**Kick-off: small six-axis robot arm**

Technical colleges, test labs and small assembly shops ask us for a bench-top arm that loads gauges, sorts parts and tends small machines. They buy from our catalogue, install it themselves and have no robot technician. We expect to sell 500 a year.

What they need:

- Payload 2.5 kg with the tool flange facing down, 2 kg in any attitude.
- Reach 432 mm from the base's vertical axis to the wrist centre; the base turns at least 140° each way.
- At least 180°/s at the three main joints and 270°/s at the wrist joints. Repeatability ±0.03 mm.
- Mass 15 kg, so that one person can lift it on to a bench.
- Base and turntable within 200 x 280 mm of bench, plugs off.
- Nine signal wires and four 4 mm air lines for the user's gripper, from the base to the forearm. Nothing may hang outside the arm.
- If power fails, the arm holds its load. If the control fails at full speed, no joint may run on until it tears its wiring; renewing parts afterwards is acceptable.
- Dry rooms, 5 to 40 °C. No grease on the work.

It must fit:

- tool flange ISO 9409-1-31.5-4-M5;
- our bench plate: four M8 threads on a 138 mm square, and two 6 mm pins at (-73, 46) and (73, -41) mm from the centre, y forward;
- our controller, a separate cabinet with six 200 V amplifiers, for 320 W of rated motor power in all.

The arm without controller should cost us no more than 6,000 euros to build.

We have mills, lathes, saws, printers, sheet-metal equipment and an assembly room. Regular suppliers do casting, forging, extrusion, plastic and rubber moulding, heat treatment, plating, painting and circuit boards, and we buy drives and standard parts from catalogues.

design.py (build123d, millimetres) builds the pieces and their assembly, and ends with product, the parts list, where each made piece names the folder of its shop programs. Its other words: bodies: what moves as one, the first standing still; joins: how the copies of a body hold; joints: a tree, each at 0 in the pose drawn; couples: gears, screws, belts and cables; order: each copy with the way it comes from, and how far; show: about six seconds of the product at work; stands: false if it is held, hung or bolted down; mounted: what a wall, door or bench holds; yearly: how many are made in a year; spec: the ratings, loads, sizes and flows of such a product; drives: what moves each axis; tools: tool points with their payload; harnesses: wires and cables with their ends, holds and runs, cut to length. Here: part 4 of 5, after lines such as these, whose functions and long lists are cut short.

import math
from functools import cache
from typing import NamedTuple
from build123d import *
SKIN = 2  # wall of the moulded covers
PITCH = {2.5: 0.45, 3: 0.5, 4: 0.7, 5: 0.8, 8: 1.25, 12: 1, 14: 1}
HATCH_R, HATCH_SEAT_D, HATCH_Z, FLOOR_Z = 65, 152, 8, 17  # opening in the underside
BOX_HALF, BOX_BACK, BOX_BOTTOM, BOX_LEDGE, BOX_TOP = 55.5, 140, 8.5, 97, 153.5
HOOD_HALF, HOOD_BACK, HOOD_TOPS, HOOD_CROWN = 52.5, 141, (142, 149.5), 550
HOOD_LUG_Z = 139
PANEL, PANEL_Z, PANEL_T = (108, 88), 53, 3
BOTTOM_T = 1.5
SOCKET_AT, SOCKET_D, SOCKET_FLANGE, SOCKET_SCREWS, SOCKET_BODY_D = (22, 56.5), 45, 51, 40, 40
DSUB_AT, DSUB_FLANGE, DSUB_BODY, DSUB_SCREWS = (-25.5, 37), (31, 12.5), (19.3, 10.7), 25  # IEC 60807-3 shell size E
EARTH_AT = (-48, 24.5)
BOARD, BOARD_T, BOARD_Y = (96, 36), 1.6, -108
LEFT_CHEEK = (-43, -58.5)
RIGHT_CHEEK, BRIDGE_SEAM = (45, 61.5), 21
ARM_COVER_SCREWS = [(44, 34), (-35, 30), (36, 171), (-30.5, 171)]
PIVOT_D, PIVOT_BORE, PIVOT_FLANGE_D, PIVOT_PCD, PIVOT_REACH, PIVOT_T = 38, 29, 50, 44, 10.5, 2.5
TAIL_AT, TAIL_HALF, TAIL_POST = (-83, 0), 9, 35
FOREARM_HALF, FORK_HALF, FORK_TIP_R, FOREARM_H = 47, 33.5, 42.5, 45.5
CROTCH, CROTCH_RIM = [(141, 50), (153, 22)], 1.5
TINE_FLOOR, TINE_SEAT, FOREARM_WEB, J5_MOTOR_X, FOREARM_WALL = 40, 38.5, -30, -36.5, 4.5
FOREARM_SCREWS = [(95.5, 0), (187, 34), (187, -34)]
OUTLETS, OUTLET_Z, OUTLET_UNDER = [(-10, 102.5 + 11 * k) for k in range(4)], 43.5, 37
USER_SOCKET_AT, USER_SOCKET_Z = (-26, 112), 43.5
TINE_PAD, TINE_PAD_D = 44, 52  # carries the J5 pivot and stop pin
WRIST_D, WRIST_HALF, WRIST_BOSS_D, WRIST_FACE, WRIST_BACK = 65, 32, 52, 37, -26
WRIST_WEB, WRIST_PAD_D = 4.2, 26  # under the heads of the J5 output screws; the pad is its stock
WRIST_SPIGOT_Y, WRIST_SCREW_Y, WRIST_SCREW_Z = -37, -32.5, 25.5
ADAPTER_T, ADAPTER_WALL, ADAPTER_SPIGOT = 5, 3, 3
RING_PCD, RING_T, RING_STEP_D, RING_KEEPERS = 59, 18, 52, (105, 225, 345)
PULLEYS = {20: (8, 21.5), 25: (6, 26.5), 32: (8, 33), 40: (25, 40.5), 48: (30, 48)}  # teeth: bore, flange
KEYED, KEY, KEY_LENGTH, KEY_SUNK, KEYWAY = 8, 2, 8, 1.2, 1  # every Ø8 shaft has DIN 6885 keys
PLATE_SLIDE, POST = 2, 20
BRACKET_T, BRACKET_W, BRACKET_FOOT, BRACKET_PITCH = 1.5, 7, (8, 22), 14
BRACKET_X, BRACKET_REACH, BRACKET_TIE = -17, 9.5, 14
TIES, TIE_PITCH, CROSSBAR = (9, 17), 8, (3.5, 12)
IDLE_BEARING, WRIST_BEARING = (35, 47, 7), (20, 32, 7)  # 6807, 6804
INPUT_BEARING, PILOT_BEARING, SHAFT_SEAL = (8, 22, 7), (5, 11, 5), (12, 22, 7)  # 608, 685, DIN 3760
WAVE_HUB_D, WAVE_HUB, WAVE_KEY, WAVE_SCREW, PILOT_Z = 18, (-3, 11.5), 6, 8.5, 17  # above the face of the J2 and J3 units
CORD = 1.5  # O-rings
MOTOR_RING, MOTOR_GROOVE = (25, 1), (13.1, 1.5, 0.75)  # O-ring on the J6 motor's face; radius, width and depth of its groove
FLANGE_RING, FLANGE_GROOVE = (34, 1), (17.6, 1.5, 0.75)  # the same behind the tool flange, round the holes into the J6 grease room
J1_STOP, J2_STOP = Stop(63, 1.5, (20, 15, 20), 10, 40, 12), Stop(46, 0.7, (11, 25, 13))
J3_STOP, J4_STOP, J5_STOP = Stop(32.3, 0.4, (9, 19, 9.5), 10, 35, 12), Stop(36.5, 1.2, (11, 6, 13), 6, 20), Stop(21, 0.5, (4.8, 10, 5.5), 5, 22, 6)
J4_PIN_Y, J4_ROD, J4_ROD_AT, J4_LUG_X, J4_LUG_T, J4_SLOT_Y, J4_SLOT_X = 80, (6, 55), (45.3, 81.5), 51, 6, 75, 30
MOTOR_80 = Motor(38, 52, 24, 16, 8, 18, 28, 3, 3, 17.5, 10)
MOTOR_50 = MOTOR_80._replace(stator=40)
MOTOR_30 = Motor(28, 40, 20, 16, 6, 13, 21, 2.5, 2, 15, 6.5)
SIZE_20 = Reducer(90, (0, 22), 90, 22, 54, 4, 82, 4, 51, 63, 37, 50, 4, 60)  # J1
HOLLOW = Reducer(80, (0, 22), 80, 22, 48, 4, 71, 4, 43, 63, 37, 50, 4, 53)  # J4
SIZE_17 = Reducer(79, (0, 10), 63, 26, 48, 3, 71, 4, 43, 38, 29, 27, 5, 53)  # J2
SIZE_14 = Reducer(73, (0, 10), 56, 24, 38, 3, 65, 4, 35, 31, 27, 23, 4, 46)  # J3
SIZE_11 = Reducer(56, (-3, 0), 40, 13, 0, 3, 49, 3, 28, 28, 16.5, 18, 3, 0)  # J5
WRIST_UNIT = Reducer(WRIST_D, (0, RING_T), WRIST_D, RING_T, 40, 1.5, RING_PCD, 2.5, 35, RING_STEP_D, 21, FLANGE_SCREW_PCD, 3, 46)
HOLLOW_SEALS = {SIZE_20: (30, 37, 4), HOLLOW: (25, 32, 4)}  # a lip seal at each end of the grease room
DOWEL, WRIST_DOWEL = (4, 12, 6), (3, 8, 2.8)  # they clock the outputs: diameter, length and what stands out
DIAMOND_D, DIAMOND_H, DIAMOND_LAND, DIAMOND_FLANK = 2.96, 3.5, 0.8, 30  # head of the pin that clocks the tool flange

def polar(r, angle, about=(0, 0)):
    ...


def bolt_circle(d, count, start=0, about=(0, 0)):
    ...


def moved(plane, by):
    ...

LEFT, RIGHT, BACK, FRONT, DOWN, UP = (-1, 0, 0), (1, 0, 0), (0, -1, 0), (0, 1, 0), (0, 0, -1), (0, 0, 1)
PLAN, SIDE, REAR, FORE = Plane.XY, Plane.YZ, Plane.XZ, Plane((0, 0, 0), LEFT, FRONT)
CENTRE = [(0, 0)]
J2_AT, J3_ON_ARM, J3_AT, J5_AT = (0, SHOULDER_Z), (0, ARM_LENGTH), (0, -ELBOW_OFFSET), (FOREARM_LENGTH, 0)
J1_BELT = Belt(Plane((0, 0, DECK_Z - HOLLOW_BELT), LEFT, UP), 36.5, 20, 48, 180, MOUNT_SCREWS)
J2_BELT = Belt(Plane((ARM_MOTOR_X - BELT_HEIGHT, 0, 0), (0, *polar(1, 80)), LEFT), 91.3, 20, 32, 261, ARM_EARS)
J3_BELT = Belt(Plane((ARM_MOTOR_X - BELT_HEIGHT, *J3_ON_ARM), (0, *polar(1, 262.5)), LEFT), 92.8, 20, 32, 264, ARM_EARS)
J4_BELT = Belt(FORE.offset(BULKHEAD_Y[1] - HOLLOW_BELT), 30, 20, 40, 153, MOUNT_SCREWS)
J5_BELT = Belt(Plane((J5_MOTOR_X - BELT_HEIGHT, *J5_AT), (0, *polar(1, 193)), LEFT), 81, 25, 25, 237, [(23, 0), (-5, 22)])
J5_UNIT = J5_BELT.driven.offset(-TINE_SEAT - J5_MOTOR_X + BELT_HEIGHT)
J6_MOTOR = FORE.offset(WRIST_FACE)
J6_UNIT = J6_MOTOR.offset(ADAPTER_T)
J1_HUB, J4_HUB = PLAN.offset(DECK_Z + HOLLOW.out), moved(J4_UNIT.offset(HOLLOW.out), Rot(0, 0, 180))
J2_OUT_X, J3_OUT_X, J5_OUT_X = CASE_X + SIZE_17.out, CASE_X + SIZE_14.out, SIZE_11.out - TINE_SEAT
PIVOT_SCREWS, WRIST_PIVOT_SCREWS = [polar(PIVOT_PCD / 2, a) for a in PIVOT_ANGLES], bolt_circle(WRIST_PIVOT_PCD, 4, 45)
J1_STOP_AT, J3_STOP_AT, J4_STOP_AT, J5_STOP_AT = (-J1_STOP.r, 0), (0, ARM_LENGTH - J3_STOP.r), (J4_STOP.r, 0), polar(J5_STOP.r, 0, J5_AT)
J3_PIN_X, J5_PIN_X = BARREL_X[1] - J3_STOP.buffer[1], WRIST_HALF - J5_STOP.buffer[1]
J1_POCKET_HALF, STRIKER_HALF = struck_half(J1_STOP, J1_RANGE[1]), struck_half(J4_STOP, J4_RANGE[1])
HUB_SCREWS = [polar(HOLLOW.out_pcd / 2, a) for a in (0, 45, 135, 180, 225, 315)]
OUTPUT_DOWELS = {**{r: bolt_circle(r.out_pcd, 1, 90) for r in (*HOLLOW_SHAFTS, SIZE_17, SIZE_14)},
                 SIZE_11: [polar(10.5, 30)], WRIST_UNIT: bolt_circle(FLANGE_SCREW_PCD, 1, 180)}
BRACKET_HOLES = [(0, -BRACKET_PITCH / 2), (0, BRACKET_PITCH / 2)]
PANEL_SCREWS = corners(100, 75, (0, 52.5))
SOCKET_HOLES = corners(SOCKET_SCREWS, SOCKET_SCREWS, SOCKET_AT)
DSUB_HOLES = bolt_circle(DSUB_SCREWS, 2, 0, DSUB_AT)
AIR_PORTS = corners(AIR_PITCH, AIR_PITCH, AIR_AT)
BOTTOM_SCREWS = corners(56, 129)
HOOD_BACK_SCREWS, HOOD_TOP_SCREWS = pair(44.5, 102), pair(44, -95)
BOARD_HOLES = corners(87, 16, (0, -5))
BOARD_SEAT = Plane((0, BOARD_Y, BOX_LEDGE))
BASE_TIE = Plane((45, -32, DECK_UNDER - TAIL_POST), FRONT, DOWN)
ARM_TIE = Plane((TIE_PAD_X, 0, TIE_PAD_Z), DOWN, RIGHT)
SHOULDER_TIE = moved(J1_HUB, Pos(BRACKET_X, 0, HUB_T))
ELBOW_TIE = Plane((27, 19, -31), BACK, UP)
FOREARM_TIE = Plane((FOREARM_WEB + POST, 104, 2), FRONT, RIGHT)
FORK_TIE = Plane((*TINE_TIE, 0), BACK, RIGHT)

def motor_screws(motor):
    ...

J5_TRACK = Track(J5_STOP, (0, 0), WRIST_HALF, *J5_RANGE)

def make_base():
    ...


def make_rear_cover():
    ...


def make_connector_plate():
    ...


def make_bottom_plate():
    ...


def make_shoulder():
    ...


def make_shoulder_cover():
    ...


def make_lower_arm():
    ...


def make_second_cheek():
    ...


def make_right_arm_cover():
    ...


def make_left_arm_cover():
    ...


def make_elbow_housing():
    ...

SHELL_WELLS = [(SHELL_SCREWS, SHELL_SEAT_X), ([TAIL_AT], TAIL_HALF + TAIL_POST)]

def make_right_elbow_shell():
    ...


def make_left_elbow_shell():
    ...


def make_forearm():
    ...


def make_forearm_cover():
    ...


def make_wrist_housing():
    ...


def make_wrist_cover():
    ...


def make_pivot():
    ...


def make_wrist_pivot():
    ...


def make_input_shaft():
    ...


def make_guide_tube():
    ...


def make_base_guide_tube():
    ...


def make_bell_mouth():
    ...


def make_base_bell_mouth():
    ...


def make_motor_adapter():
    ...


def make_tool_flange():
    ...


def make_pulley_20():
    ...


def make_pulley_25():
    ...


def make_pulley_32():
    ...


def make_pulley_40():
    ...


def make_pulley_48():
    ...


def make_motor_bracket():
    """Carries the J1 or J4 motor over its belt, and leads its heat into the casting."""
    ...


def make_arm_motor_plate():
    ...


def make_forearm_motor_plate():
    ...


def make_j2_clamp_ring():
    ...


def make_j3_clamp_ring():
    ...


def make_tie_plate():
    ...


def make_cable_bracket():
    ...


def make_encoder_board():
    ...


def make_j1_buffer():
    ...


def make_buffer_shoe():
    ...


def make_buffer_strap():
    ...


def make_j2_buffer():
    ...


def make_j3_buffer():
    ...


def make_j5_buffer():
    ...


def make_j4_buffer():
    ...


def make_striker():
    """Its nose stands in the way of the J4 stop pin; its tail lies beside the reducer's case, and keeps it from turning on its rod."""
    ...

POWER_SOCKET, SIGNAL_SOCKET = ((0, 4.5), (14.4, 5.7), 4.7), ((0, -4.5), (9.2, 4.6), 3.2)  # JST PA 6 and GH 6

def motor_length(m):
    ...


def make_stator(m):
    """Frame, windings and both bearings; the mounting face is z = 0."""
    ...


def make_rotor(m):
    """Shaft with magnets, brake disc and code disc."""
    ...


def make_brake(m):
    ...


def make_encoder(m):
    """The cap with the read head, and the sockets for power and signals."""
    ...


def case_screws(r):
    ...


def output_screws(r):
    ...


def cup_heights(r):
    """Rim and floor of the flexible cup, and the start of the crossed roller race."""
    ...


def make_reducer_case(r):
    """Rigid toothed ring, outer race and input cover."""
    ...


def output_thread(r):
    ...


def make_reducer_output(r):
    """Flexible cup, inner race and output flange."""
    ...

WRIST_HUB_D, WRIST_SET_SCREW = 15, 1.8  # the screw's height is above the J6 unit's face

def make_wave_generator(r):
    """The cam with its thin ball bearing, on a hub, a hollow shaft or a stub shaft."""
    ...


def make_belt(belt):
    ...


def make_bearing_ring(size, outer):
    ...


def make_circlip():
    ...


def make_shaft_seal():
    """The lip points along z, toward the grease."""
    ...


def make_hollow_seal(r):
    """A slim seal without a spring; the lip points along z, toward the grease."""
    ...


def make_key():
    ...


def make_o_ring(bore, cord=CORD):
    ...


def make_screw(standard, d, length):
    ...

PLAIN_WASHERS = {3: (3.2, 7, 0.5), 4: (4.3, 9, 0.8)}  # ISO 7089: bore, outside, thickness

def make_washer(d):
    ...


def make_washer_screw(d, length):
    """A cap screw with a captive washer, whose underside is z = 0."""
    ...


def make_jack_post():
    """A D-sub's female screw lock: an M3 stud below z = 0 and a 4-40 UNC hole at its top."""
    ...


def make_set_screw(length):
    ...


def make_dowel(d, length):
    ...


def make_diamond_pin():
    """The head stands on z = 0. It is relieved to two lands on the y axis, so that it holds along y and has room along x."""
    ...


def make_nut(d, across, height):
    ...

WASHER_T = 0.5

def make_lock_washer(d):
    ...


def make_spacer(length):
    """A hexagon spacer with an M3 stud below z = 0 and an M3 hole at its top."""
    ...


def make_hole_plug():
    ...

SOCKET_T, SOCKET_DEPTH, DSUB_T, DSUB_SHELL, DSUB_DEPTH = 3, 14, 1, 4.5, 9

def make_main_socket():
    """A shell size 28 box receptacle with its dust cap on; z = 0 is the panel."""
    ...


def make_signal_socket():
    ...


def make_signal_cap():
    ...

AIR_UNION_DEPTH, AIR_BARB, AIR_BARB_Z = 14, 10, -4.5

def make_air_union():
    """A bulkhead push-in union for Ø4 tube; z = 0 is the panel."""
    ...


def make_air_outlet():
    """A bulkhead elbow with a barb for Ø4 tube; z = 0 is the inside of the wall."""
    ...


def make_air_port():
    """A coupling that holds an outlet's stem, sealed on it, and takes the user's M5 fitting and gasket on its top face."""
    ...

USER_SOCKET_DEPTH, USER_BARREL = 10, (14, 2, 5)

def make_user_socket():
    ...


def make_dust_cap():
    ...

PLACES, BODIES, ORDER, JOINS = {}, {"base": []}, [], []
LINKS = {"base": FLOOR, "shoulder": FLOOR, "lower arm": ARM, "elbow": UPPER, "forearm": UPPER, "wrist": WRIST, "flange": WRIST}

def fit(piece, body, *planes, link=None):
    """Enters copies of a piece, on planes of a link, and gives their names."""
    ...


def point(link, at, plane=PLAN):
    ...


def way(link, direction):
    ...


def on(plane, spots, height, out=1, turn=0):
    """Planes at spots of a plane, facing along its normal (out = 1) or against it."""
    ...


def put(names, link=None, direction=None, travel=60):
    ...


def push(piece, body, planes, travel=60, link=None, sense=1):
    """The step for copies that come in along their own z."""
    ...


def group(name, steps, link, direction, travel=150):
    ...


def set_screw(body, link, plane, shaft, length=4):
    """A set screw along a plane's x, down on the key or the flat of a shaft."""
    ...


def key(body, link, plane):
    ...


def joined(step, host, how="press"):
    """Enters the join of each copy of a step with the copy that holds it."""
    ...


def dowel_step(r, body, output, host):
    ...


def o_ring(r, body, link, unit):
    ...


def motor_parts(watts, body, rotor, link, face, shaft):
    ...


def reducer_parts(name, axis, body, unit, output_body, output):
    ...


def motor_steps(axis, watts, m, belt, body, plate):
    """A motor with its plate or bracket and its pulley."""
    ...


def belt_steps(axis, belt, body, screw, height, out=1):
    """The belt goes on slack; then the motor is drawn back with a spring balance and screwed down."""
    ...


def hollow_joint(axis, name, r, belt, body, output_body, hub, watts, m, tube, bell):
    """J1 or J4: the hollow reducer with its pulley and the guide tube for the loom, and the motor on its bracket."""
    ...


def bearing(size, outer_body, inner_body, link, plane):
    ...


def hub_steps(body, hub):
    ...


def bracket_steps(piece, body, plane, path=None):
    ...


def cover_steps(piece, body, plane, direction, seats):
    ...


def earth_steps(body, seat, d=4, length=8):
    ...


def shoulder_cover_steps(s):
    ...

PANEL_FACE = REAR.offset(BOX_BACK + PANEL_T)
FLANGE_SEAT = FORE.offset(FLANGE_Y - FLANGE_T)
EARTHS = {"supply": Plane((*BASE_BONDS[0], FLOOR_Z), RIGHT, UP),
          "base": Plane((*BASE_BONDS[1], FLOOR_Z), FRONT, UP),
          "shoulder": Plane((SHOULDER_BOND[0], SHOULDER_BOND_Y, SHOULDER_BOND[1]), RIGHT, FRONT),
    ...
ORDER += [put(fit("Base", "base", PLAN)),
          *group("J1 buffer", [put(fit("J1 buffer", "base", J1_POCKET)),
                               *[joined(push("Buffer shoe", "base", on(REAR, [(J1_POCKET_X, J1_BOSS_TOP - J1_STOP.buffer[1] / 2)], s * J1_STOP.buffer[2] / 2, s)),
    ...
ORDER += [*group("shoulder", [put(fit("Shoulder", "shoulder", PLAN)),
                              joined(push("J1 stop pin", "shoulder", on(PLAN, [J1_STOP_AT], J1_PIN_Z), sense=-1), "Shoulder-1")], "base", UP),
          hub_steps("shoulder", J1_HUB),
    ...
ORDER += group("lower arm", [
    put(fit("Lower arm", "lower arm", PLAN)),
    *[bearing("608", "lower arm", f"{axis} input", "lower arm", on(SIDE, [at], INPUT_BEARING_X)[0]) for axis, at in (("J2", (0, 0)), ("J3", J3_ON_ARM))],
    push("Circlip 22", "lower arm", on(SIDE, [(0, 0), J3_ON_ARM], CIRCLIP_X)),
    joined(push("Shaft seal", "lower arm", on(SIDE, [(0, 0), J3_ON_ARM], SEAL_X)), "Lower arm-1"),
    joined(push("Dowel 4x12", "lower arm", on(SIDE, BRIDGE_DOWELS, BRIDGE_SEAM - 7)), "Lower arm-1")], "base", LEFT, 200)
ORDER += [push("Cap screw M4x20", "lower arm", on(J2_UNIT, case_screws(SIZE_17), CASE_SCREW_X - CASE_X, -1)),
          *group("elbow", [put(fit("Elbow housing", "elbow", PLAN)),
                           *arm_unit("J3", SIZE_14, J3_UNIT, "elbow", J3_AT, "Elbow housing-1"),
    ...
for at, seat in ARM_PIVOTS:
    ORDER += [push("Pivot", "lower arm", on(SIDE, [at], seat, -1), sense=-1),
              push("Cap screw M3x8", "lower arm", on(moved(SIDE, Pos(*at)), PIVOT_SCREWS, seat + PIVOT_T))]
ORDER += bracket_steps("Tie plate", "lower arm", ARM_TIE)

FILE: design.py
for axis, watts, m, belt in (("J2", 80, MOTOR_80, J2_BELT), ("J3", 50, MOTOR_50, J3_BELT)):
    ORDER += [key(f"{axis} input", "lower arm", belt.driven),
              push(f"Pulley {belt.driven_teeth}", f"{axis} input", [belt.driven], link="lower arm", sense=-1),
              set_screw(f"{axis} input", "lower arm", belt.driven, KEYED),
              *group(f"{axis} motor", motor_steps(axis, watts, m, belt, "lower arm", "Arm motor plate"), "base", LEFT),
              *belt_steps(axis, belt, "lower arm", "Washer screw M3x10", m.plate)]
# J4 and forearm
ORDER += bracket_steps("Tie plate", "elbow", ELBOW_TIE)
ORDER += hollow_joint("J4", "Hollow reducer", HOLLOW, J4_BELT, "elbow", "forearm", J4_HUB, 50, MOTOR_50, "Guide tube", "Bell mouth")
ORDER += [put(fit("Striker", "elbow", PLAN), "elbow", FRONT),
          put(fit("J4 buffer", "elbow", *[seat for s in (-1, 1) for seat in on(PLAN, [J4_ROD_AT], s * STRIKER_HALF, s)]), "elbow", FRONT),
          joined(push("J4 stop rod", "elbow", on(PLAN, [J4_ROD_AT], -J4_ROD[1] / 2), 80), "Elbow housing-1"),
          *[push(f"Spacer {TAIL_POST}", "elbow", on(SIDE, [TAIL_AT], s * TAIL_HALF, s)) for s in (-1, 1)]]

ORDER += [*group("forearm", [put(fit("Forearm", "forearm", PLAN)),
                             joined(push("J4 stop pin", "forearm", on(FORE, [J4_STOP_AT], J4_PIN_Y), sense=-1), "Forearm-1")], "base", FRONT),
          hub_steps("forearm", J4_HUB),
          joined(push("Hole plug", "forearm", on(J4_HUB, HUB_SCREWS, CROTCH[1][0] - J4_HUB.origin.Y), 120), "Forearm-1"),
          {"put": fit("Air outlet", "forearm", *on(PLAN, OUTLETS, OUTLET_UNDER)), "path": [[0, 0, -10.5], [0, 3.5, 0], [80, 0, 0]]},
          push(f"Spacer {POST}", "forearm", on(FOREARM_TIE, BRACKET_HOLES, -POST), 20),
          *bracket_steps("Tie plate", "forearm", FOREARM_TIE, [[20, 0, 0], [0, 5, 0], [60, 0, 0]]),
          push("Air port", "forearm", on(PLAN, OUTLETS, OUTLET_Z)),
          push("User socket", "forearm", on(PLAN, [USER_SOCKET_AT], USER_SOCKET_Z)),
          push("Dust cap", "forearm", on(PLAN, [USER_SOCKET_AT], USER_SOCKET_Z + USER_BARREL[1])),
          *bracket_steps("Tie plate", "forearm", FORK_TIE)]
# wrist housing and J5; the output's screws are driven through the empty seats of pivot and bearing
ORDER += [*group("wrist housing", [put(fit("Wrist housing", "wrist", PLAN)),
                                   joined(push("J5 buffer", "wrist", J5_TRACK.seats), "Wrist housing-1", "glue")], "base", FRONT),
          *group("J5 unit", [put(reducer_parts("J5 reducer", "J5", "forearm", J5_UNIT, "wrist", SIDE.offset(-TINE_SEAT))),
                             dowel_step(SIZE_11, "wrist", SIDE.offset(-TINE_SEAT), "J5 reducer output-1"),
                             push("Pulley 25", "J5 input", [J5_BELT.driven], link="forearm", sense=-1),
                             set_screw("J5 input", "forearm", J5_BELT.driven, MOTOR_30.shaft)], "base", LEFT),
          push("Cap screw M3x8", "forearm", on(J5_UNIT, case_screws(SIZE_11), SIZE_11.flange[0], -1)),
          push("Cap screw M3x10", "wrist", on(SIDE, output_screws(SIZE_11), J5_OUT_X + WRIST_WEB), 100),
          joined(bearing("6804", "wrist", "forearm", "wrist", SIDE.offset(WRIST_HALF - WRIST_BEARING[2])), "Wrist housing-1"),
          joined(push("Wrist stop pin", "forearm", on(SIDE, [J5_STOP_AT], J5_PIN_X)), "Forearm-1"),
          push("Wrist pivot", "forearm", on(SIDE, [J5_AT], TINE_PAD, -1), sense=-1),
          push("Cap screw M3x8", "forearm", on(moved(SIDE, Pos(*J5_AT)), WRIST_PIVOT_SCREWS, TINE_PAD + PIVOT_T)),
          *group("J5 motor", motor_steps("J5", 30, MOTOR_30, J5_BELT, "forearm", "Forearm motor plate"), "base", LEFT),
          *belt_steps("J5", J5_BELT, "forearm", "Cap screw M3x8", MOTOR_30.plate)]
# J6, built on the bench from the flange inward; the diamond pin is pressed in with both lands on the screw circle
ORDER += group("J6 drive", [
    put(fit("J6 reducer case", "wrist", J6_UNIT) + fit("J6 reducer output", "flange", J6_UNIT)),
    *group("tool flange", [put(fit("Tool flange", "flange", FLANGE_SEAT)),
                           joined(push("Diamond pin", "flange", on(FLANGE_SEAT, OUTPUT_DOWELS[WRIST_UNIT], -WRIST_DOWEL[2]), sense=-1), "Tool flange-1"),
                           push("O-ring 34", "flange", [FLANGE_SEAT.offset(FLANGE_GROOVE[2] / 2)], sense=-1)],
           "base", FRONT),
    push("Cap screw M3x10", "flange", on(J6_UNIT, output_screws(WRIST_UNIT), cup_heights(WRIST_UNIT)[1], -1)),
    o_ring(WRIST_UNIT, "wrist", "wrist", J6_UNIT),
    *group("J6 motor", [put(motor_parts(30, "wrist", "J6 rotor", "wrist", J6_MOTOR, J6_MOTOR)),
                        push("O-ring 25", "wrist", [J6_MOTOR.offset(MOTOR_GROOVE[2] / 2)]),
                        push("Motor adapter", "wrist", [J6_MOTOR]),
                        push("Cap screw M2.5x8", "wrist", on(J6_MOTOR, motor_screws(MOTOR_30), ADAPTER_WALL)),
                        push("J6 reducer wave generator", "J6 rotor", [J6_UNIT], link="wrist"),
                        set_screw("J6 rotor", "wrist", J6_UNIT.offset(WRIST_SET_SCREW), MOTOR_30.shaft)], "base", BACK),
    push("Cap screw M2.5x20", "wrist", on(J6_UNIT, [polar(RING_PCD / 2, a) for a in RING_KEEPERS], RING_T - 2.5))], "base", FRONT)
ORDER += [push("Cap screw M2.5x30", "wrist", on(J6_UNIT, case_screws(WRIST_UNIT), RING_T))]
# connector plate
ORDER += group("connector plate", [
    put(fit("Connector plate", "base", REAR.offset(BOX_BACK))),
    push("Air union", "base", on(PANEL_FACE, AIR_PORTS, 0, turn=30)),
    push("Thin nut M8", "base", on(PANEL_FACE, AIR_PORTS, -PANEL_T, -1, 30)),
    push("Main socket", "base", on(PANEL_FACE, [SOCKET_AT], 0)),
    push("Pan screw M3x6", "base", on(PANEL_FACE, SOCKET_HOLES, SOCKET_T)),
    push("Signal socket", "base", on(PANEL_FACE, [DSUB_AT], 0)),
    push("Jack post", "base", on(PANEL_FACE, DSUB_HOLES, DSUB_T, turn=30)),
    joined(push("Signal cap", "base", on(PANEL_FACE, [DSUB_AT], DSUB_T)), "Signal socket-1")], "base", BACK)
ORDER += [push("Pan screw M3x8", "base", on(PANEL_FACE, PANEL_SCREWS, 0)),
          push("Lock washer", "base", on(PANEL_FACE, [EARTH_AT], 0)),
          push("Washer M4", "base", on(PANEL_FACE, [EARTH_AT], WASHER_T)),
          push("Earth screw M4x12", "base", on(PANEL_FACE, [EARTH_AT], WASHER_T + PLAIN_WASHERS[4][2]))]
LAST_BEFORE_LOOM = ORDER[-1]["put"][-1]
# the looms are laid here; then each earth ring is screwed down, those of the base through the open top of the rear box, which the board then covers
EARTH_SCREWS = {}
for name, seat in EARTHS.items():
    ORDER += earth_steps(name, seat, 3, 6) if name == "wrist" else earth_steps(name if name in LINKS else "base", seat)
    EARTH_SCREWS[name] = ORDER[-1]["put"][0]
ORDER += [put(fit("Encoder board", "base", BOARD_SEAT)) | {"path": [[0, 0, 12], [0, -70, 0]]},
          push("Pan screw M3x8", "base", on(BOARD_SEAT, BOARD_HOLES, BOARD_T))]
LAST_ON_BOARD = ORDER[-1]["put"][-1]
# covers
ORDER += [push("Bottom plate", "base", [PLAN.offset(HATCH_Z - BOTTOM_T)], sense=-1),
          push("Button screw M4x8", "base", on(PLAN, BOTTOM_SCREWS, HATCH_Z - BOTTOM_T, -1)),
          *cover_steps("Rear cover", "base", PLAN, UP, [on(PLAN, HOOD_TOP_SCREWS, HOOD_LUG_Z + SKIN)]),
          push("Pan screw M3x6", "base", on(REAR, HOOD_BACK_SCREWS, HOOD_BACK - 0.6))]
ORDER += shoulder_cover_steps(1)
for s, hand, x in ((-1, "Left", LEFT_CHEEK[1]), (1, "Right", RIGHT_CHEEK[1])):
    ORDER += [*cover_steps(f"{hand} elbow shell", "elbow", PLAN, (s, 0, 0), [on(SIDE, spots, s * (seat + SKIN), s) for spots, seat in SHELL_WELLS]),
              *cover_steps(f"{hand} arm cover", "lower arm", Plane((x, 0, 0)), (s, 0, 0), [on(SIDE, ARM_COVER_SCREWS, x + s * SKIN, s)]),
              *cover_steps("Forearm cover", "forearm", Plane((s * FOREARM_HALF, 0, 0), (s, 0, 0), (0, 0, s)), (s, 0, 0),
                           [on(SIDE, FOREARM_SCREWS, s * (FOREARM_HALF + SKIN), s)]),
              *cover_steps("Wrist cover", "wrist", Plane((0, 0, 0), (s, 0, 0), (0, 0, s)), (0, 0, s),
                           [on(PLAN, [(0, WRIST_SCREW_Y)], s * (WRIST_SCREW_Z + SKIN), s)])]

# ================================================================ wiring
# Rails, all fused in the controller's cabinet and brought in through the main socket:
#   motor phases U, V, W: six 200 V amplifiers; 1.0 A for J1 and J2, 0.6 A for J3 and J4, 0.4 A for J5 and J6, three times that at peak
#   brakes: a switched 24 V output each, 0.25 A; the stop circuit cuts the amplifiers and these outputs, and the springs apply the brakes
#   encoders: 5 V, 0.5 A in all, and one RS-485 line that runs from motor to motor; the 3.6 V cell on the encoder board keeps the turn counts
# Each encoder has its axis number as its address; the line is terminated in the controller and in the J6 encoder.
# Each motor has a 6-way plug for phases, earth and brake, and a smaller one for its encoder.
# Every link has an earth screw on a bare face, with a wire of its own from the base, 0.08 ohm at most.
# Nine user wires and four air tubes run from the connector plate to the top of the forearm.
# All signals in the arm run in screens that are connected at both ends, and all cores are insulated for 600 V. The ties close over silicone sleeves
# The arm's loom has plugs, ring terminals or fittings at all its ends; the sockets' tails are soldered on the bench.
MOTORS = {"1": ("base", J1_BELT.motor, MOTOR_80, "Motor 80 W encoder-1", 1.0),
          "2": ("lower arm", J2_BELT.motor, MOTOR_80, "Motor 80 W encoder-2", 1.0),
          "3": ("lower arm", J3_BELT.motor, MOTOR_50, "Motor 50 W encoder-1", 0.6),
          "4": ("elbow", J4_BELT.motor, MOTOR_50, "Motor 50 W encoder-2", 0.6),
          "5": ("forearm", J5_BELT.motor, MOTOR_30, "Motor 30 W encoder-1", 0.4),
          "6": ("wrist", J6_MOTOR, MOTOR_30, "Motor 30 W encoder-2", 0.4)}
POWER_CORES = [("U", "red"), ("V", "white"), ("W", "black"), ("PE", "green-yellow"), ("BRAKE", "yellow"), ("BRAKE_RETURN", "blue")]
ENCODER_CORES = [("+5V", "red"), ("GND", "black"), ("SD_A", "blue"), ("SD_B", "violet"), ("VB", "orange"), ("SCREEN", "grey")]
USER_COLOURS = ["brown", "red", "orange", "yellow", "green", "blue", "violet", "grey", "white"]
USER_SCREENS = {1: "10", 4: "11", 7: "12"}  # first signal of a user cable: the pin of its screen in both plugs
MAIN_PINS = [spot for d, count in ((10, 9), (18, 15), (26, 20)) for spot in bolt_circle(d, count, 0, SOCKET_AT)]


def panel_end(copy, by, at, depth):
    return {"on": copy, "by": by, "at": point("base", (*at, -depth), PANEL_FACE), "out": FRONT}


def tie(copy, link, plane, at, along):
    return {"tie": copy, "at": point(link, at, plane), "along": way(link, plane.from_local_coords(along) - plane.origin)}


def breakout(link, at, along):
    return {"at": point(link, at), "along": way(link, along)}


def splice(link, at, along, by="splice"):
    return {"by": by, "body": link} | breakout(link, at, along)


def ring(name, d=4):
    link, seat, screw = name if name in LINKS else "base", EARTHS[name], EARTH_SCREWS[name]
    return {"on": screw, "after": screw, "by": f"ring M{d}", "at": point(link, (0, 0, WASHER_T), seat),
            "out": way(link, seat.x_dir), "row": way(link, seat.z_dir)}


def board_end(ref):
    return {"board": "Encoder board-1", "ref": ref, "after": LAST_ON_BOARD} | ({"keyed": "J2 and J3 carry the same nets"} if ref != "J1" else {})


def motor_ends(n):
    link, face, m, cap, _ = MOTORS[n]
    return {f"{name} {n}": {"on": cap, "by": plug, "at": point(link, (*socket[0], -motor_length(m)), face), "out": way(link, -face.z_dir),
                            "row": way(link, face.x_dir), "keyed": f"housing colour and a sleeve marked J{n}", "fitted_in_place": n != "1"}
            for name, plug, socket in (("motor", "JST PA 6", POWER_SOCKET), ("encoder", "JST GH 6", SIGNAL_SOCKET))}


def inline(name, mate="Arm loom"):
    """One half of a plug pair, and the harness that has the other."""
    link, plug, at, out, row = PLUG_PAIRS[name]
    side = -1 if mate == "Arm loom" else 1
    return {name: {"by": plug, "body": link, "at": point(link, at), "out": way(link, Vector(out) * side), "row": way(link, row),
                   "mates": f"{mate}.{name}", "fitted_in_place": side > 0 and link != "base"}}


def power_wires(n, start, first, end, end_first=1):
    amps = MOTORS[n][4]
    return [[net if net == "PE" else f"{net}{n}", f"{start}.{first + k}", f"{end}.{end_first + k}", f"AWG26 PTFE flex 600 V {colour}",
             (amps, amps, amps, 0, 0.25, 0.25)[k]] for k, (net, colour) in enumerate(POWER_CORES)]


def bus_cables(start, end, first=1, cores=ENCODER_CORES):
    """The encoders' supply and their data pair, each in a thin screened cable. In a plug each screen has a pin of its own; in a tap they are joined."""
    rows = {net: [net, str(first + k), str(k + 1), colour, 0.5 if k < 2 else 0.05] for k, (net, colour) in enumerate(cores)}
    screen = ["SCREEN", str(first + len(cores) - start.endswith("tap")), str(len(cores) + 1 - end.endswith("tap")), "grey"]
    return [{"kind": kind, "d": d, "from": start, "to": end, "cores": [rows[net] for net in nets if net in rows] + more}
            for kind, d, nets, more in (("3x0.14 screened ETFE robot cable 600 V", 2.2, ("+5V", "GND", "VB"), [screen]),
                                        ("2x0.08 screened twisted pair ETFE robot cable 600 V", 1.8, ("SD_A", "SD_B", "SCREEN"), []))]


def stub(start, n):
    return [[net, f"{start}.{k}", f"encoder {n}.{k}", f"AWG28 PTFE flex 600 V {colour}", 0.08] for k, (net, colour) in enumerate(ENCODER_CORES, 1)]


def user_wires(start, end):
    """Nine signals from a socket to a plug; the socket's pin 10 is its shell, which earths the screens of the three user cables."""
    signals = [[f"USER{k}", f"{start}.{k}", f"{end}.{k}", f"AWG28 PTFE flex 600 V {colour}", 0.3] for k, colour in enumerate(USER_COLOURS, 1)]
    return signals + [["SCREEN", f"{start}.10", f"{end}.{pin}", "AWG26 PTFE flex 600 V black"] for pin in USER_SCREENS.values()]


def lead(link, *spots):
    return [point(link, at) for at in spots]


def covered(cover, *via):
    return {"via": list(via), "cover": cover}


# link, housing, mouth, the way that the arm loom's half comes out, row
PLUG_PAIRS = {"arm power": ("base", "Micro-Fit 2x6", (34, -46, 55), UP, RIGHT),
              "wrist power": ("base", "Micro-Fit 2x9", (28, -64, 55), UP, RIGHT),
              "signals": ("base", "Micro-Fit 2x7", (6, -48, 50), UP, RIGHT),
              "user plug": ("forearm", "PicoBlade 12", (12, 107, -24), RIGHT, UP)}
POWER_PINS = {"2": ("arm power", 1), "3": ("arm power", 7), "4": ("wrist power", 1), "5": ("wrist power", 7), "6": ("wrist power", 13)}
USER_CUPS = USER_SOCKET_Z - USER_SOCKET_DEPTH
USER_PINS = [*bolt_circle(5.6, 8, 0, USER_SOCKET_AT), USER_SOCKET_AT, polar(5, 0, USER_SOCKET_AT)]

BASE_LOOM = {
    "name": "Base loom", "after": LAST_BEFORE_LOOM,
    "ends": {"main": panel_end("Main socket-1", "solder", SOCKET_AT, SOCKET_DEPTH)
             | {"pins": {str(k): point("base", (*at, -SOCKET_DEPTH), PANEL_FACE) for k, at in enumerate(MAIN_PINS, 1)}},
             "signal in": panel_end("Signal socket-1", "solder", DSUB_AT, DSUB_DEPTH) | {"row": RIGHT, "pitch": 1.385},
             "supply bond": ring("supply"),
             "bus": board_end("J1"),
             "branch": board_end("J2"),
             "base tap": splice("base", (-25, -12, 17), FRONT),
             **motor_ends("1"), **inline("arm power"), **inline("wrist power"), **inline("signals")},
    "holds": {"box": breakout("base", (12, -96, 48), FRONT),
              "board": breakout("base", (-10, -70, 94), UP),
              "J1 fork": breakout("base", (-28, -34, 19), FRONT)},
    "runs": [["main", 36, "box", 90, [-10, -66, 27], "J1 fork", 36, "motor 1"], ["J1 fork", 22.5, "base tap"],
             covered("twisted", "base tap", 33, [-27, 2, 15], "encoder 1"),
             ["supply bond", 56, "box"], ["signal in", 62, "box", 62, [7, -62, 31], "signals"],
             ["box", 74, [30, -60, 30], "arm power"], ["box", 50, [24, -74, 36], "wrist power"],
             ["box", 72, [-2, -74, 60], "board", 68, [-13, -82, 130], "bus"], ["board", 68, [-4, -82, 130], "branch"]],
    "wires": [*power_wires("1", "main", 1, "motor 1"),
              *[wire for n, to in POWER_PINS.items() for wire in power_wires(n, "main", 6 * int(n) - 5, *to)],
              ["PE", "main.44", "supply bond.1", "AWG18 PTFE flex 600 V green-yellow"],
              *user_wires("signal in", "signals"), *stub("base tap", "1")],
    "cables": bus_cables("main", "bus", 37, [core for core in ENCODER_CORES if core[0] != "VB"]) + bus_cables("branch", "base tap")}

USER_LEAD = {
    "name": "User lead", "after": "User socket-1",
    "ends": {"signal out": {"on": "User socket-1", "by": "lead", "at": point("forearm", (*USER_SOCKET_AT, USER_CUPS)), "out": DOWN,
                            "pins": {str(k): point("forearm", (*at, USER_CUPS)) for k, at in enumerate(USER_PINS, 1)}},
             **inline("user plug")},
    "runs": [["signal out", 80, *lead("forearm", (-23, 114, 5), (-18, 110, -19)), "user plug"]],
    "wires": user_wires("signal out", "user plug")}

BONDED = ["shoulder", "lower arm", "elbow", "forearm", "wrist"]
BUS_STOPS = ["encoders", "arm tap", "elbow tap", "forearm tap", "wrist tap"]
ARM_LOOM = {
    "name": "Arm loom", "after": LAST_BEFORE_LOOM,
    "ends": {"encoders": board_end("J3"),
             **{name: end for name in PLUG_PAIRS for end in inline(name, "User lead" if name == "user plug" else "Base loom").values()},
             **{name: end for n in POWER_PINS for name, end in motor_ends(n).items()},
             **{f"{link} bond": ring(link) for link in ["base", *BONDED[:-1]]},
             "wrist bond": ring("wrist", 3),
             "bonds": splice("base", (41, -78, 36), UP),
             "arm tap": splice("lower arm", (64, -25, 134), DOWN),
             "elbow tap": splice("elbow", (-15, -59, -16), BACK),
             "forearm tap": splice("forearm", (21, 134, 3), RIGHT),
             "wrist tap": splice("wrist", (16.6, -38, 0), BACK, "strip"),
             **{f"air in {k}": panel_end(f"Air union-{k}", "fitting", port, AIR_UNION_DEPTH) for k, port in enumerate(AIR_PORTS, 1)},
             **{f"air out {k}": {"on": f"Air outlet-{k}", "by": "fitting", "at": point("forearm", (x + AIR_BARB, y, OUTLET_UNDER + AIR_BARB_Z)), "out": RIGHT}
                for k, (x, y) in enumerate(OUTLETS, 1)}},
    "holds": {"base tie": tie("Tie plate-1", "base", BASE_TIE, (TIES[1], 0, BRACKET_T + 7.5), RIGHT),
              "shoulder tie": tie("Cable bracket-1", "shoulder", SHOULDER_TIE, (BRACKET_REACH + 7.2, 0, BRACKET_TIE), UP),
              "arm tie": tie("Tie plate-2", "lower arm", ARM_TIE, (TIES[1], 0, BRACKET_T + 7.5), LEFT),
              "elbow tie": tie("Tie plate-3", "elbow", ELBOW_TIE, (TIES[0], 0, BRACKET_T + 7.3), LEFT),
              "motor tie": tie("Motor 50 W encoder-2", "elbow", PLAN, (-15, -45, -15.6), BACK),
              "forearm tie": tie("Tie plate-4", "forearm", FOREARM_TIE, (TIES[0], 0, BRACKET_T + 7), RIGHT),
              "tine tie": tie("Tie plate-5", "forearm", FORK_TIE, (TIES[0], 0, BRACKET_T + 2.6), LEFT),
              "wrist tie": tie("Motor 30 W encoder-2", "wrist", PLAN, (MOTOR_30.d / 2 + 2.6, -33, 0), BACK)},
    "runs": [
        # J1 to J4 are crossed by loose, greased members, each of which twists by itself; at J1 and J4 a loop shares the twist with the stretch in the tube
        ["base tie", 325, *lead("base", (46, 18, 94), (34, 46, 76), (12, 48, 50), (1, 22, 42), (0, 2, 72), (0, 0, 115), (0, 0, 185)), "shoulder tie"],
        ["shoulder tie", 252, *lead("shoulder", (8, 0, 236), (22, 0, 268), (42, 0, 280)), *lead("lower arm", (66, 0, 18), (72, 0, 70)), "arm tie"],
        ["arm tie", 186, *lead("lower arm", (63, 0, 190)), *lead("elbow", (42, 0, -75), (17, -9, -63), (12, -22, -45), (18, -14, -26)), "elbow tie"],
        ["elbow tie", 398, *lead("elbow", (37, 34, 2), (43, 10, 29), (42, -25, 29), (36, -58, 22), (19, -73, 4), (4, -52, -12), (0, -15, -5), (0, 20, 0), (0, 90, 0)),
         "forearm tie"],
        ["forearm tie", 38, "forearm tap", 46, *lead("forearm", (44, 137, 2)), "tine tie"], ["wrist tie", 5, "wrist tap"],
        covered("braid", "tine tie", 118, *lead("forearm", (50, 195, 0), (38, 211, 0), (22, 208, 0)), "wrist tie"),
        ["arm power", 56, "base tie"], ["wrist power", 70, "base tie"], ["signals", 80, [20, -50, 92], "base tie"],
        ["encoders", 105, [26, -82, 122], "base tie"], ["base bond", 32, "bonds", 104, [42, -66, 78], "base tie"],
        *[[f"air in {k}", length, [6, -86, 80], [36, -50, 96], "base tie"] for k, length in enumerate((162, 156, 148, 142), 1)],
        ["shoulder tie", 75, [8, 2, 228], [24, 16, 238], "shoulder bond"],
        ["arm tie", 56, *lead("lower arm", (62, 14, 120)), "lower arm bond"],
        ["arm tie", 50, *lead("lower arm", (66, -12, 156)), "arm tap"],
        ["arm tie", 112, *lead("lower arm", (67, 9, 155), (66, 18, 138), (58, 13, 100)), "motor 2"],
        ["arm tie", 96, *lead("lower arm", (66, -8, 153), (62, -16, 138), (52, -12, 121)), "motor 3"],
        covered("twisted", "arm tap", 82, *lead("lower arm", (58, -14, 104), (55, 12, 88)), "encoder 2"),
        covered("twisted", "arm tap", 46, *lead("lower arm", (54, -21, 119)), "encoder 3"),
        ["elbow tie", 90, *lead("elbow", (33, 21, -23), (41, 8, -23), (41, -28, -25)), "elbow bond"],
        ["elbow tie", 105, *lead("elbow", (15, 23, -22), (1, 8, -23), (-10, -22, -17)), "motor tie", 14, "elbow tap"],
        covered("twisted", "elbow tap", 50, *lead("elbow", (-19, -77, -12), (-28, -72, -7)), "encoder 4"),
        ["motor tie", 55, *lead("elbow", (-15, -66, -6), (-23, -73, 2)), "motor 4"],
        *[["forearm tie", length, *lead("forearm", (12, 135, 8), (32, (y + 130) / 2, 16), (20, y, 31)), f"air out {k}"]
          for k, ((_, y), length) in enumerate(zip(OUTLETS, (115, 105, 96, 92)), 1)],
        ["forearm tie", 112, *lead("forearm", (16, 130, 6), (36, 112, 0), (40, 107, -16)), "user plug"],
        ["forearm tie", 80, *lead("forearm", (15, 126, 0), (44, 122, -1)), "motor 5"],
        covered("twisted", "forearm tap", 52, *lead("forearm", (46, 128, -4), (51, 131, -16)), "encoder 5"),
        ["tine tie", 62, *lead("forearm", (49, 172, 6), (50, 165, 14), (48, 138, 17)), "forearm bond"],
        ["wrist tie", 32, *lead("wrist", (16, -42, 4.5)), "motor 6"],
        covered("twisted", "wrist tap", 25, *lead("wrist", (12, -45, -4)), "encoder 6"),
        ["wrist tie", 55, *lead("wrist", (14, -42, 7), (0, -44, 13), (-11, -46, 7)), "wrist bond"]],
    "wires": [*[wire for n, start in POWER_PINS.items() for wire in power_wires(n, *start, f"motor {n}")],
              ["PE", "base bond.1", "bonds.1", "AWG16 PTFE flex 600 V green-yellow"],
              *[["PE", "bonds.1", f"{link} bond.1", "AWG22 PTFE flex 600 V green-yellow"] for link in BONDED],
              *[wire for n, tap in zip("23456", [BUS_STOPS[1], *BUS_STOPS[1:]]) for wire in stub(tap, n)]],
    "cables": [*[cable for ends in zip(BUS_STOPS, BUS_STOPS[1:]) for cable in bus_cables(*ends)],
               *[{"kind": "3x0.08 screened ETFE robot cable 600 V", "d": 2, "from": "signals", "to": "user plug",
                  "cores": [[f"USER{k}", str(k), str(k), USER_COLOURS[k - 1], 0.3] for k in range(first, first + 3)] + [["SCREEN", pin, pin, "grey"]]}
                 for first, pin in USER_SCREENS.items()],
               *[{"kind": "PU hose", "d": 4, "from": f"air in {k}", "to": f"air out {k}"} for k in (1, 2, 3, 4)]]}


# ================================================================ assembly
def copies(piece, shape):
    return [place * shape for place in PLACES[piece]]


if __name__ == "__main__":
    assembly = Compound(children=[
        *copies("Base", make_base()),  # Base
        *copies("Shoulder", make_shoulder()),  # Shoulder
        *copies("Lower arm", make_lower_arm()),  # Lower arm
        *copies("Second cheek", make_second_cheek()),  # Second cheek
        *copies("Elbow housing", make_elbow_housing()),  # Elbow housing
        *copies("Forearm", make_forearm()),  # Forearm
        *copies("Wrist housing", make_wrist_housing()),  # Wrist housing
        *copies("Rear cover", make_rear_cover()),  # Rear cover
        *copies("Shoulder cover", make_shoulder_cover()),  # Shoulder cover
        *copies("Left arm cover", make_left_arm_cover()),  # Left arm cover
        *copies("Right arm cover", make_right_arm_cover()),  # Right arm cover
        *copies("Left elbow shell", make_left_elbow_shell()),  # Left elbow shell
        *copies("Right elbow shell", make_right_elbow_shell()),  # Right elbow shell
        *copies("Forearm cover", make_forearm_cover()),  # Forearm cover
        *copies("Wrist cover", make_wrist_cover()),  # Wrist cover
        *copies("Connector plate", make_connector_plate()),  # Connector plate
        *copies("Bottom plate", make_bottom_plate()),  # Bottom plate
        *copies("Motor bracket", make_motor_bracket()),  # Motor bracket
        *copies("Arm motor plate", make_arm_motor_plate()),  # Arm motor plate
        *copies("Forearm motor plate", make_forearm_motor_plate()),  # Forearm motor plate
        *copies("J2 clamp ring", make_j2_clamp_ring()),  # J2 clamp ring
        *copies("J3 clamp ring", make_j3_clamp_ring()),  # J3 clamp ring

        *copies("Buffer shoe", make_buffer_shoe()),  # Buffer shoe
        *copies("Buffer strap", make_buffer_strap()),  # Buffer strap
        *copies("Striker", make_striker()),  # Striker
        *copies("Tie plate", make_tie_plate()),  # Tie plate
        *copies("Cable bracket", make_cable_bracket()),  # Cable bracket
        *copies("Pulley 20", make_pulley_20()),  # Pulley 20
        *copies("Pulley 25", make_pulley_25()),  # Pulley 25
        *copies("Pulley 32", make_pulley_32()),  # Pulley 32
        *copies("Pulley 40", make_pulley_40()),  # Pulley 40
        *copies("Pulley 48", make_pulley_48()),  # Pulley 48
        *copies("Base guide tube", make_base_guide_tube()),  # Base guide tube
        *copies("Guide tube", make_guide_tube()),  # Guide tube
        *copies("Base bell mouth", make_base_bell_mouth()),  # Base bell mouth
        *copies("Bell mouth", make_bell_mouth()),  # Bell mouth
        *copies("Motor adapter", make_motor_adapter()),  # Motor adapter
        *copies("Pivot", make_pivot()),  # Pivot
        *copies("Wrist pivot", make_wrist_pivot()),  # Wrist pivot
        *copies("Input shaft", make_input_shaft()),  # Input shaft
        *copies("Tool flange", make_tool_flange()),  # Tool flange
        *copies("Encoder board", make_encoder_board()),  # Encoder board
        *copies("Dowel 3x8", make_dowel(3, 8)),  # Dowel 3x8
        *copies("Diamond pin", make_diamond_pin()),  # Diamond pin
        *copies("Cap screw M3x6", make_screw("ISO4762", 3, 6)),  # Cap screw M3x6
        *copies("Earth screw M4x8", make_screw("ISO7045", 4, 8)),  # Earth screw M4x8
        *copies("Set screw M3x3", make_set_screw(3)),  # Set screw M3x3
        *copies("Set screw M3x4", make_set_screw(4)),  # Set screw M3x4
        *copies("Cap screw M4x30", make_screw("ISO4762", 4, 30)),  # Cap screw M4x30
        *copies("Cap screw M3x8", make_screw("ISO4762", 3, 8)),  # Cap screw M3x8
        *copies("Cap screw M4x16", make_screw("ISO4762", 4, 16)),  # Cap screw M4x16
        *copies("Cap screw M5x20", make_screw("ISO4762", 5, 20)),  # Cap screw M5x20
        *copies("Pan screw M4x8", make_screw("ISO7045", 4, 8)),  # Pan screw M4x8
        *copies("Dowel 4x12", make_dowel(4, 12)),  # Dowel 4x12
        *copies("Cap screw M4x20", make_screw("ISO4762", 4, 20)),  # Cap screw M4x20
        *copies("Earth screw M3x6", make_screw("ISO7045", 3, 6)),  # Earth screw M3x6
        *copies("Cap screw M5x40", make_screw("ISO4762", 5, 40)),  # Cap screw M5x40
        *copies("Cap screw M2.5x8", make_screw("ISO4762", 2.5, 8)),  # Cap screw M2.5x8
        *copies("Washer M4", make_washer(4)),  # Washer M4
        *copies("Washer screw M3x10", make_washer_screw(3, 10)),  # Washer screw M3x10
        *copies("Washer screw M4x30", make_washer_screw(4, 30)),  # Washer screw M4x30
        *copies("Cap screw M3x10", make_screw("ISO4762", 3, 10)),  # Cap screw M3x10
        *copies("Cap screw M2.5x20", make_screw("ISO4762", 2.5, 20)),  # Cap screw M2.5x20
        *copies("Cap screw M2.5x30", make_screw("ISO4762", 2.5, 30)),  # Cap screw M2.5x30
        *copies("Thin nut M8", make_nut(8, 13, 4)),  # Thin nut M8
        *copies("Pan screw M3x6", make_screw("ISO7045", 3, 6)),  # Pan screw M3x6
        *copies("Pan screw M3x8", make_screw("ISO7045", 3, 8)),  # Pan screw M3x8
        *copies("Earth screw M4x12", make_screw("ISO7045", 4, 12)),  # Earth screw M4x12
        *copies("Button screw M4x8", make_screw("ISO7380", 4, 8)),  # Button screw M4x8
        *copies("Motor 80 W stator", make_stator(MOTOR_80)),  # Motor 80 W stator
        *copies("Motor 80 W rotor", make_rotor(MOTOR_80)),  # Motor 80 W rotor
        *copies("Motor 80 W brake", make_brake(MOTOR_80)),  # Motor 80 W brake
        *copies("Motor 80 W encoder", make_encoder(MOTOR_80)),  # Motor 80 W encoder
        *copies("Motor 50 W stator", make_stator(MOTOR_50)),  # Motor 50 W stator
        *copies("Motor 50 W rotor", make_rotor(MOTOR_50)),  # Motor 50 W rotor
        *copies("Motor 50 W brake", make_brake(MOTOR_50)),  # Motor 50 W brake
        *copies("Motor 50 W encoder", make_encoder(MOTOR_50)),  # Motor 50 W encoder
        *copies("Motor 30 W stator", make_stator(MOTOR_30)),  # Motor 30 W stator
        *copies("Motor 30 W rotor", make_rotor(MOTOR_30)),  # Motor 30 W rotor
        *copies("Motor 30 W brake", make_brake(MOTOR_30)),  # Motor 30 W brake
        *copies("Motor 30 W encoder", make_encoder(MOTOR_30)),  # Motor 30 W encoder
        *copies("J1 reducer case", make_reducer_case(SIZE_20)),  # J1 reducer case
        *copies("J1 reducer output", make_reducer_output(SIZE_20)),  # J1 reducer output
        *copies("J1 reducer wave generator", make_wave_generator(SIZE_20)),  # J1 reducer wave generator
        *copies("J1 reducer seal", make_hollow_seal(SIZE_20)),  # J1 reducer seal
        *copies("Hollow reducer seal", make_hollow_seal(HOLLOW)),  # Hollow reducer seal
        *copies("Hollow reducer case", make_reducer_case(HOLLOW)),  # Hollow reducer case
        *copies("Hollow reducer output", make_reducer_output(HOLLOW)),  # Hollow reducer output
        *copies("Hollow reducer wave generator", make_wave_generator(HOLLOW)),  # Hollow reducer wave generator
        *copies("J2 reducer case", make_reducer_case(SIZE_17)),  # J2 reducer case
        *copies("J2 reducer output", make_reducer_output(SIZE_17)),  # J2 reducer output
        *copies("J2 reducer wave generator", make_wave_generator(SIZE_17)),  # J2 reducer wave generator
        *copies("J3 reducer case", make_reducer_case(SIZE_14)),  # J3 reducer case
        *copies("J3 reducer output", make_reducer_output(SIZE_14)),  # J3 reducer output
        *copies("J3 reducer wave generator", make_wave_generator(SIZE_14)),  # J3 reducer wave generator
        *copies("J5 reducer case", make_reducer_case(SIZE_11)),  # J5 reducer case
        *copies("J5 reducer output", make_reducer_output(SIZE_11)),  # J5 reducer output
        *copies("J5 reducer wave generator", make_wave_generator(SIZE_11)),  # J5 reducer wave generator
        *copies("J6 reducer case", make_reducer_case(WRIST_UNIT)),  # J6 reducer case
        *copies("J6 reducer output", make_reducer_output(WRIST_UNIT)),  # J6 reducer output
        *copies("J6 reducer wave generator", make_wave_generator(WRIST_UNIT)),  # J6 reducer wave generator
        *copies("J1 belt", make_belt(J1_BELT)),  # J1 belt
        *copies("J2 belt", make_belt(J2_BELT)),  # J2 belt
        *copies("J3 belt", make_belt(J3_BELT)),  # J3 belt
        *copies("J4 belt", make_belt(J4_BELT)),  # J4 belt
        *copies("J5 belt", make_belt(J5_BELT)),  # J5 belt
        *copies("Bearing 608 outer ring", make_bearing_ring(INPUT_BEARING, True)),  # Bearing 608 outer ring
        *copies("Bearing 608 inner ring", make_bearing_ring(INPUT_BEARING, False)),  # Bearing 608 inner ring
        *copies("Bearing 685 outer ring", make_bearing_ring(PILOT_BEARING, True)),  # Bearing 685 outer ring
        *copies("Bearing 685 inner ring", make_bearing_ring(PILOT_BEARING, False)),  # Bearing 685 inner ring
        *copies("Bearing 6804 outer ring", make_bearing_ring(WRIST_BEARING, True)),  # Bearing 6804 outer ring
        *copies("Bearing 6804 inner ring", make_bearing_ring(WRIST_BEARING, False)),  # Bearing 6804 inner ring
        *copies("Bearing 6807 outer ring", make_bearing_ring(IDLE_BEARING, True)),  # Bearing 6807 outer ring
        *copies("Bearing 6807 inner ring", make_bearing_ring(IDLE_BEARING, False)),  # Bearing 6807 inner ring
        *copies("O-ring 25", make_o_ring(*MOTOR_RING)),  # O-ring 25
        *copies("O-ring 34", make_o_ring(*FLANGE_RING)),  # O-ring 34
        *copies("O-ring 46", make_o_ring(46)),  # O-ring 46
        *copies("O-ring 53", make_o_ring(53)),  # O-ring 53
        *copies("O-ring 60", make_o_ring(60)),  # O-ring 60
        *copies("Shaft seal", make_shaft_seal()),  # Shaft seal
        *copies("Circlip 22", make_circlip()),  # Circlip 22
        *copies("Key", make_key()),  # Key
        *copies("Spacer 20", make_spacer(POST)),  # Spacer 20
        *copies("Spacer 35", make_spacer(TAIL_POST)),  # Spacer 35
        *copies("J1 stop pin", make_dowel(J1_STOP.pin, J1_STOP.length)),  # J1 stop pin
        *copies("J3 stop pin", make_dowel(J3_STOP.pin, J3_STOP.length)),  # J3 stop pin
        *copies("J4 stop pin", make_dowel(J4_STOP.pin, J4_STOP.length)),  # J4 stop pin
        *copies("Wrist stop pin", make_dowel(J5_STOP.pin, J5_STOP.length)),  # Wrist stop pin
        *copies("J4 stop rod", make_dowel(*J4_ROD)),  # J4 stop rod
        *copies("J1 buffer", make_j1_buffer()),  # J1 buffer
        *copies("J2 buffer", make_j2_buffer()),  # J2 buffer
        *copies("J3 buffer", make_j3_buffer()),  # J3 buffer
        *copies("J4 buffer", make_j4_buffer()),  # J4 buffer
        *copies("J5 buffer", make_j5_buffer()),  # J5 buffer
        *copies("Lock washer", make_lock_washer(4)),  # Lock washer
        *copies("Lock washer M3", make_lock_washer(3)),  # Lock washer M3
        *copies("Hole plug", make_hole_plug()),  # Hole plug
        *copies("Main socket", make_main_socket()),  # Main socket
        *copies("Signal socket", make_signal_socket()),  # Signal socket
        *copies("Signal cap", make_signal_cap()),  # Signal cap
        *copies("Jack post", make_jack_post()),  # Jack post
        *copies("User socket", make_user_socket()),  # User socket
        *copies("Dust cap", make_dust_cap()),  # Dust cap
        *copies("Air union", make_air_union()),  # Air union
        *copies("Air outlet", make_air_outlet()),  # Air outlet
        *copies("Air port", make_air_port()),  # Air port
    ])


# ================================================================ product
PAINT, COVER = "#e4e4e2 paint", "#e9e9e7 plastic"
MADE = [("aluminium A356", PAINT, ["Base", "Shoulder", "Lower arm", "Second cheek", "Elbow housing", "Forearm", "Wrist housing"]),
        ("ABS", COVER, ["Rear cover", "Shoulder cover", "Left arm cover", "Right arm cover", "Left elbow shell", "Right elbow shell",
                        "Forearm cover", "Wrist cover"]),
        ("steel DC01", "zinc steel", ["Connector plate", "Bottom plate", "Forearm motor plate", "Tie plate", "Cable bracket", "Buffer strap"]),
        ("aluminium 5052-H32", "aluminium", ["Arm motor plate"]),
        ("aluminium 6061-T6", "aluminium", [*[f"Pulley {teeth}" for teeth in PULLEYS], "Motor bracket", "Motor adapter"]),
        ("aluminium 6061-T6", "dark grey paint", ["Base guide tube", "Guide tube", "Base bell mouth", "Bell mouth"]),
        ("steel C45", "blackened steel", ["Pivot", "Wrist pivot", "Input shaft", "J2 clamp ring", "J3 clamp ring"]),
        ("stainless steel 303", "stainless steel", ["Tool flange"]),
        ("FR4", "green plastic", ["Encoder board"]),
        ("steel C45", "blackened steel", ["Buffer shoe", "Striker"]),
        ("TPU", "black rubber", [f"J{axis} buffer" for axis in range(1, 6)])]
STANDARDS = {"Cap screw": "ISO4762", "Pan screw": "ISO7045", "Earth screw": "ISO7045", "Button screw": "ISO7380", "Set screw": "ISO4026",
             "Dowel": "ISO2338", "Washer": "ISO7089", "Thin nut": "ISO4035"}


def threads(d, spots, start, end, male=False):
    return [{"male": male, "d": d, "pitch": PITCH[d], "from": [*s, start], "to": [*s, end]} for s in spots]


def bought(name, finish, material, grams, tapped=()):
    return {"bought": name, "finish": finish, "material": material, "grams": grams} | ({"threads": list(tapped)} if tapped else {})


def motor_pieces(watts, m, torque, shaft, grams):
    name = (f"AC servo motor 200 V {watts} W, {torque} N m at 3000 rpm, top speed 6500, {m.d} mm, with {shaft}, 24 V brake "
            "and 17-bit absolute encoder for an addressed RS-485 bus")
    return {f"Motor {watts} W stator": bought(name, "black paint", "steel", grams[0], threads(m.screw, motor_screws(m), 0, -7.5)),
            f"Motor {watts} W rotor": bought(name, "steel", "steel", grams[1]),
            f"Motor {watts} W brake": bought(name, "blackened steel", "steel", grams[2]),
            f"Motor {watts} W encoder": bought(name, "#a02020 plastic", "PBT-GF30", grams[3])}


def reducer_pieces(piece, name, r, grams):
    hub = (WAVE_HUB_D, KEYED, WAVE_SCREW) if r in (SIZE_17, SIZE_14) else (WRIST_HUB_D, MOTOR_30.shaft, WRIST_SET_SCREW) if r is WRIST_UNIT else ()
    radial = [{"male": False, "d": 3, "pitch": PITCH[3], "from": [hub[0] / 2, 0, hub[2]], "to": [hub[1] / 2, 0, hub[2]]}] if hub else []
    case = threads(r.screw, case_screws(r), *r.flange) if r in (SIZE_17, SIZE_14) else []
    output = threads(r.out_screw, output_screws(r), r.out, r.out - output_thread(r)) if r is not WRIST_UNIT else []
    return {f"{piece} case": bought(name, "steel", "steel", grams[0], case),
            f"{piece} output": bought(name, "steel", "steel", grams[1], output),
            f"{piece} wave generator": bought(name, "blackened steel", "steel", grams[2], radial),
            **({f"{piece} seal": bought(name, "black rubber", "rubber NBR", 3)} if r in HOLLOW_SEALS else {})}


BELTS = {"J1": (J1_BELT, "base"), "J2": (J2_BELT, "lower arm"), "J3": (J3_BELT, "lower arm"), "J4": (J4_BELT, "elbow"), "J5": (J5_BELT, "forearm")}
PIECES = {
    **{name: {"folder": name.lower().replace(" ", "_"), "material": material, "finish": finish} for material, finish, names in MADE for name in names},
    **{name: {"bought": f"{STANDARDS[kind]} {size}"} for name in PLACES for kind, _, size in [name.rpartition(" ")] if kind in STANDARDS},
    **motor_pieces(80, MOTOR_80, 0.26, "keyway", (340, 110, 150, 35)),
    **motor_pieces(50, MOTOR_50, 0.16, "keyway", (250, 80, 150, 35)),
    **motor_pieces(30, MOTOR_30, 0.095, "oil seal on the shaft", (135, 45, 70, 15)),
    **reducer_pieces("J1 reducer", "strain wave reducer size 20, 50:1, hollow shaft with lip seals at both ends, crossed roller output", SIZE_20, (610, 340, 170)),
    **reducer_pieces("Hollow reducer", "strain wave reducer size 17, 50:1, hollow shaft with lip seals at both ends, crossed roller output", HOLLOW, (440, 260, 110)),
    **reducer_pieces("J2 reducer", "strain wave reducer size 17, 120:1, high-torque series, crossed roller output", SIZE_17, (420, 190, 70)),
    **reducer_pieces("J3 reducer", "strain wave reducer size 14, 80:1, high-torque series, crossed roller output", SIZE_14, (350, 125, 45)),
    **reducer_pieces("J5 reducer", "strain wave reducer size 11, 80:1, flat, input shaft, crossed roller output", SIZE_11, (100, 50, 25)),
    **reducer_pieces("J6 reducer", "strain wave reducer size 14, 80:1, flat, sealed, crossed roller output", WRIST_UNIT, (190, 75, 35)),
    **{f"{axis} belt": bought(f"timing belt HTD {belt.length}-3M-6 ({axis})", "black rubber", "rubber CR", 4) for axis, (belt, _) in BELTS.items()},
    **{f"Bearing {size} {ring} ring": {"bought": f"BEARING {size}"} for size in ("608", "685", "6804") for ring in ("outer", "inner")},
    "Bearing 6807 outer ring": bought("ball bearing 6807-2RS, 35 x 47 x 7", "steel", "steel", 19),
    "Bearing 6807 inner ring": bought("ball bearing 6807-2RS, 35 x 47 x 7", "steel", "steel", 10),
    **{f"O-ring {bore}": {"bought": f"ORING {bore}x{cord}", "material": "rubber NBR"} for bore, cord in (MOTOR_RING, FLANGE_RING, (46, CORD), (53, CORD), (60, CORD))},
    "Shaft seal": bought("radial shaft seal DIN 3760 A 12 x 22 x 7", "black rubber", "rubber NBR", 4),
    "Circlip 22": bought("circlip DIN 472 22 x 1", "blackened steel", "spring steel", 1.1) | {"flexible": True},
    "Key": bought("parallel key DIN 6885 A 2 x 2 x 8", "steel", "steel C45", 0.25),
    **{f"Washer screw M{d}x{length}": bought(f"socket cap screw M{d} x {length} with captive washer, ISO 10644", "blackened steel", "steel", grams,
                                             threads(d, CENTRE, 0, PLAIN_WASHERS[d][2] - length, True)) for d, length, grams in ((3, 10, 1), (4, 30, 3.8))},
    **{f"Spacer {length}": bought(f"hexagon spacer M3 x {length}, male-female", "zinc steel", "steel", round(0.19 * length),
                                  threads(3, CENTRE, 0, -6, True) + threads(3, CENTRE, length, length - 8)) for length in (POST, TAIL_POST)},
    **{f"{axis} stop pin": bought(f"hardened dowel pin ISO 8734 {stop.pin} x {stop.length}", "steel", "bearing steel 100Cr6", grams)
       for axis, stop, grams in (("J1", J1_STOP, 24), ("J3", J3_STOP, 21), ("J4", J4_STOP, 4.4), ("Wrist", J5_STOP, 3.4))},
    "Diamond pin": bought(f"hardened diamond locating pin, shank {WRIST_DOWEL[0]} m6, head {DIAMOND_D} x {DIAMOND_H}, {WRIST_DOWEL[1]} long",
                          "steel", "bearing steel 100Cr6", 0.4),
    "J4 stop rod": bought(f"hardened dowel pin ISO 8734 {J4_ROD[0]} x {J4_ROD[1]}", "steel", "bearing steel 100Cr6", 12),
    "Lock washer": bought("serrated lock washer DIN 6798 A 4.3", "zinc steel", "spring steel", 0.1),
    "Lock washer M3": bought("serrated lock washer DIN 6798 A 3.2", "zinc steel", "spring steel", 0.06),
    "Hole plug": bought("ribbed blanking plug for a 7.5 mm hole", COVER, "LDPE", 0.1),
    "Main socket": bought("circular connector, box receptacle, shell 28, 44 pins, 250 V 5 A, with dust cap", "aluminium", "aluminium", 95),
    "Signal socket": bought("D-sub connector, 9 sockets, solder cups", "zinc steel", "steel", 9),
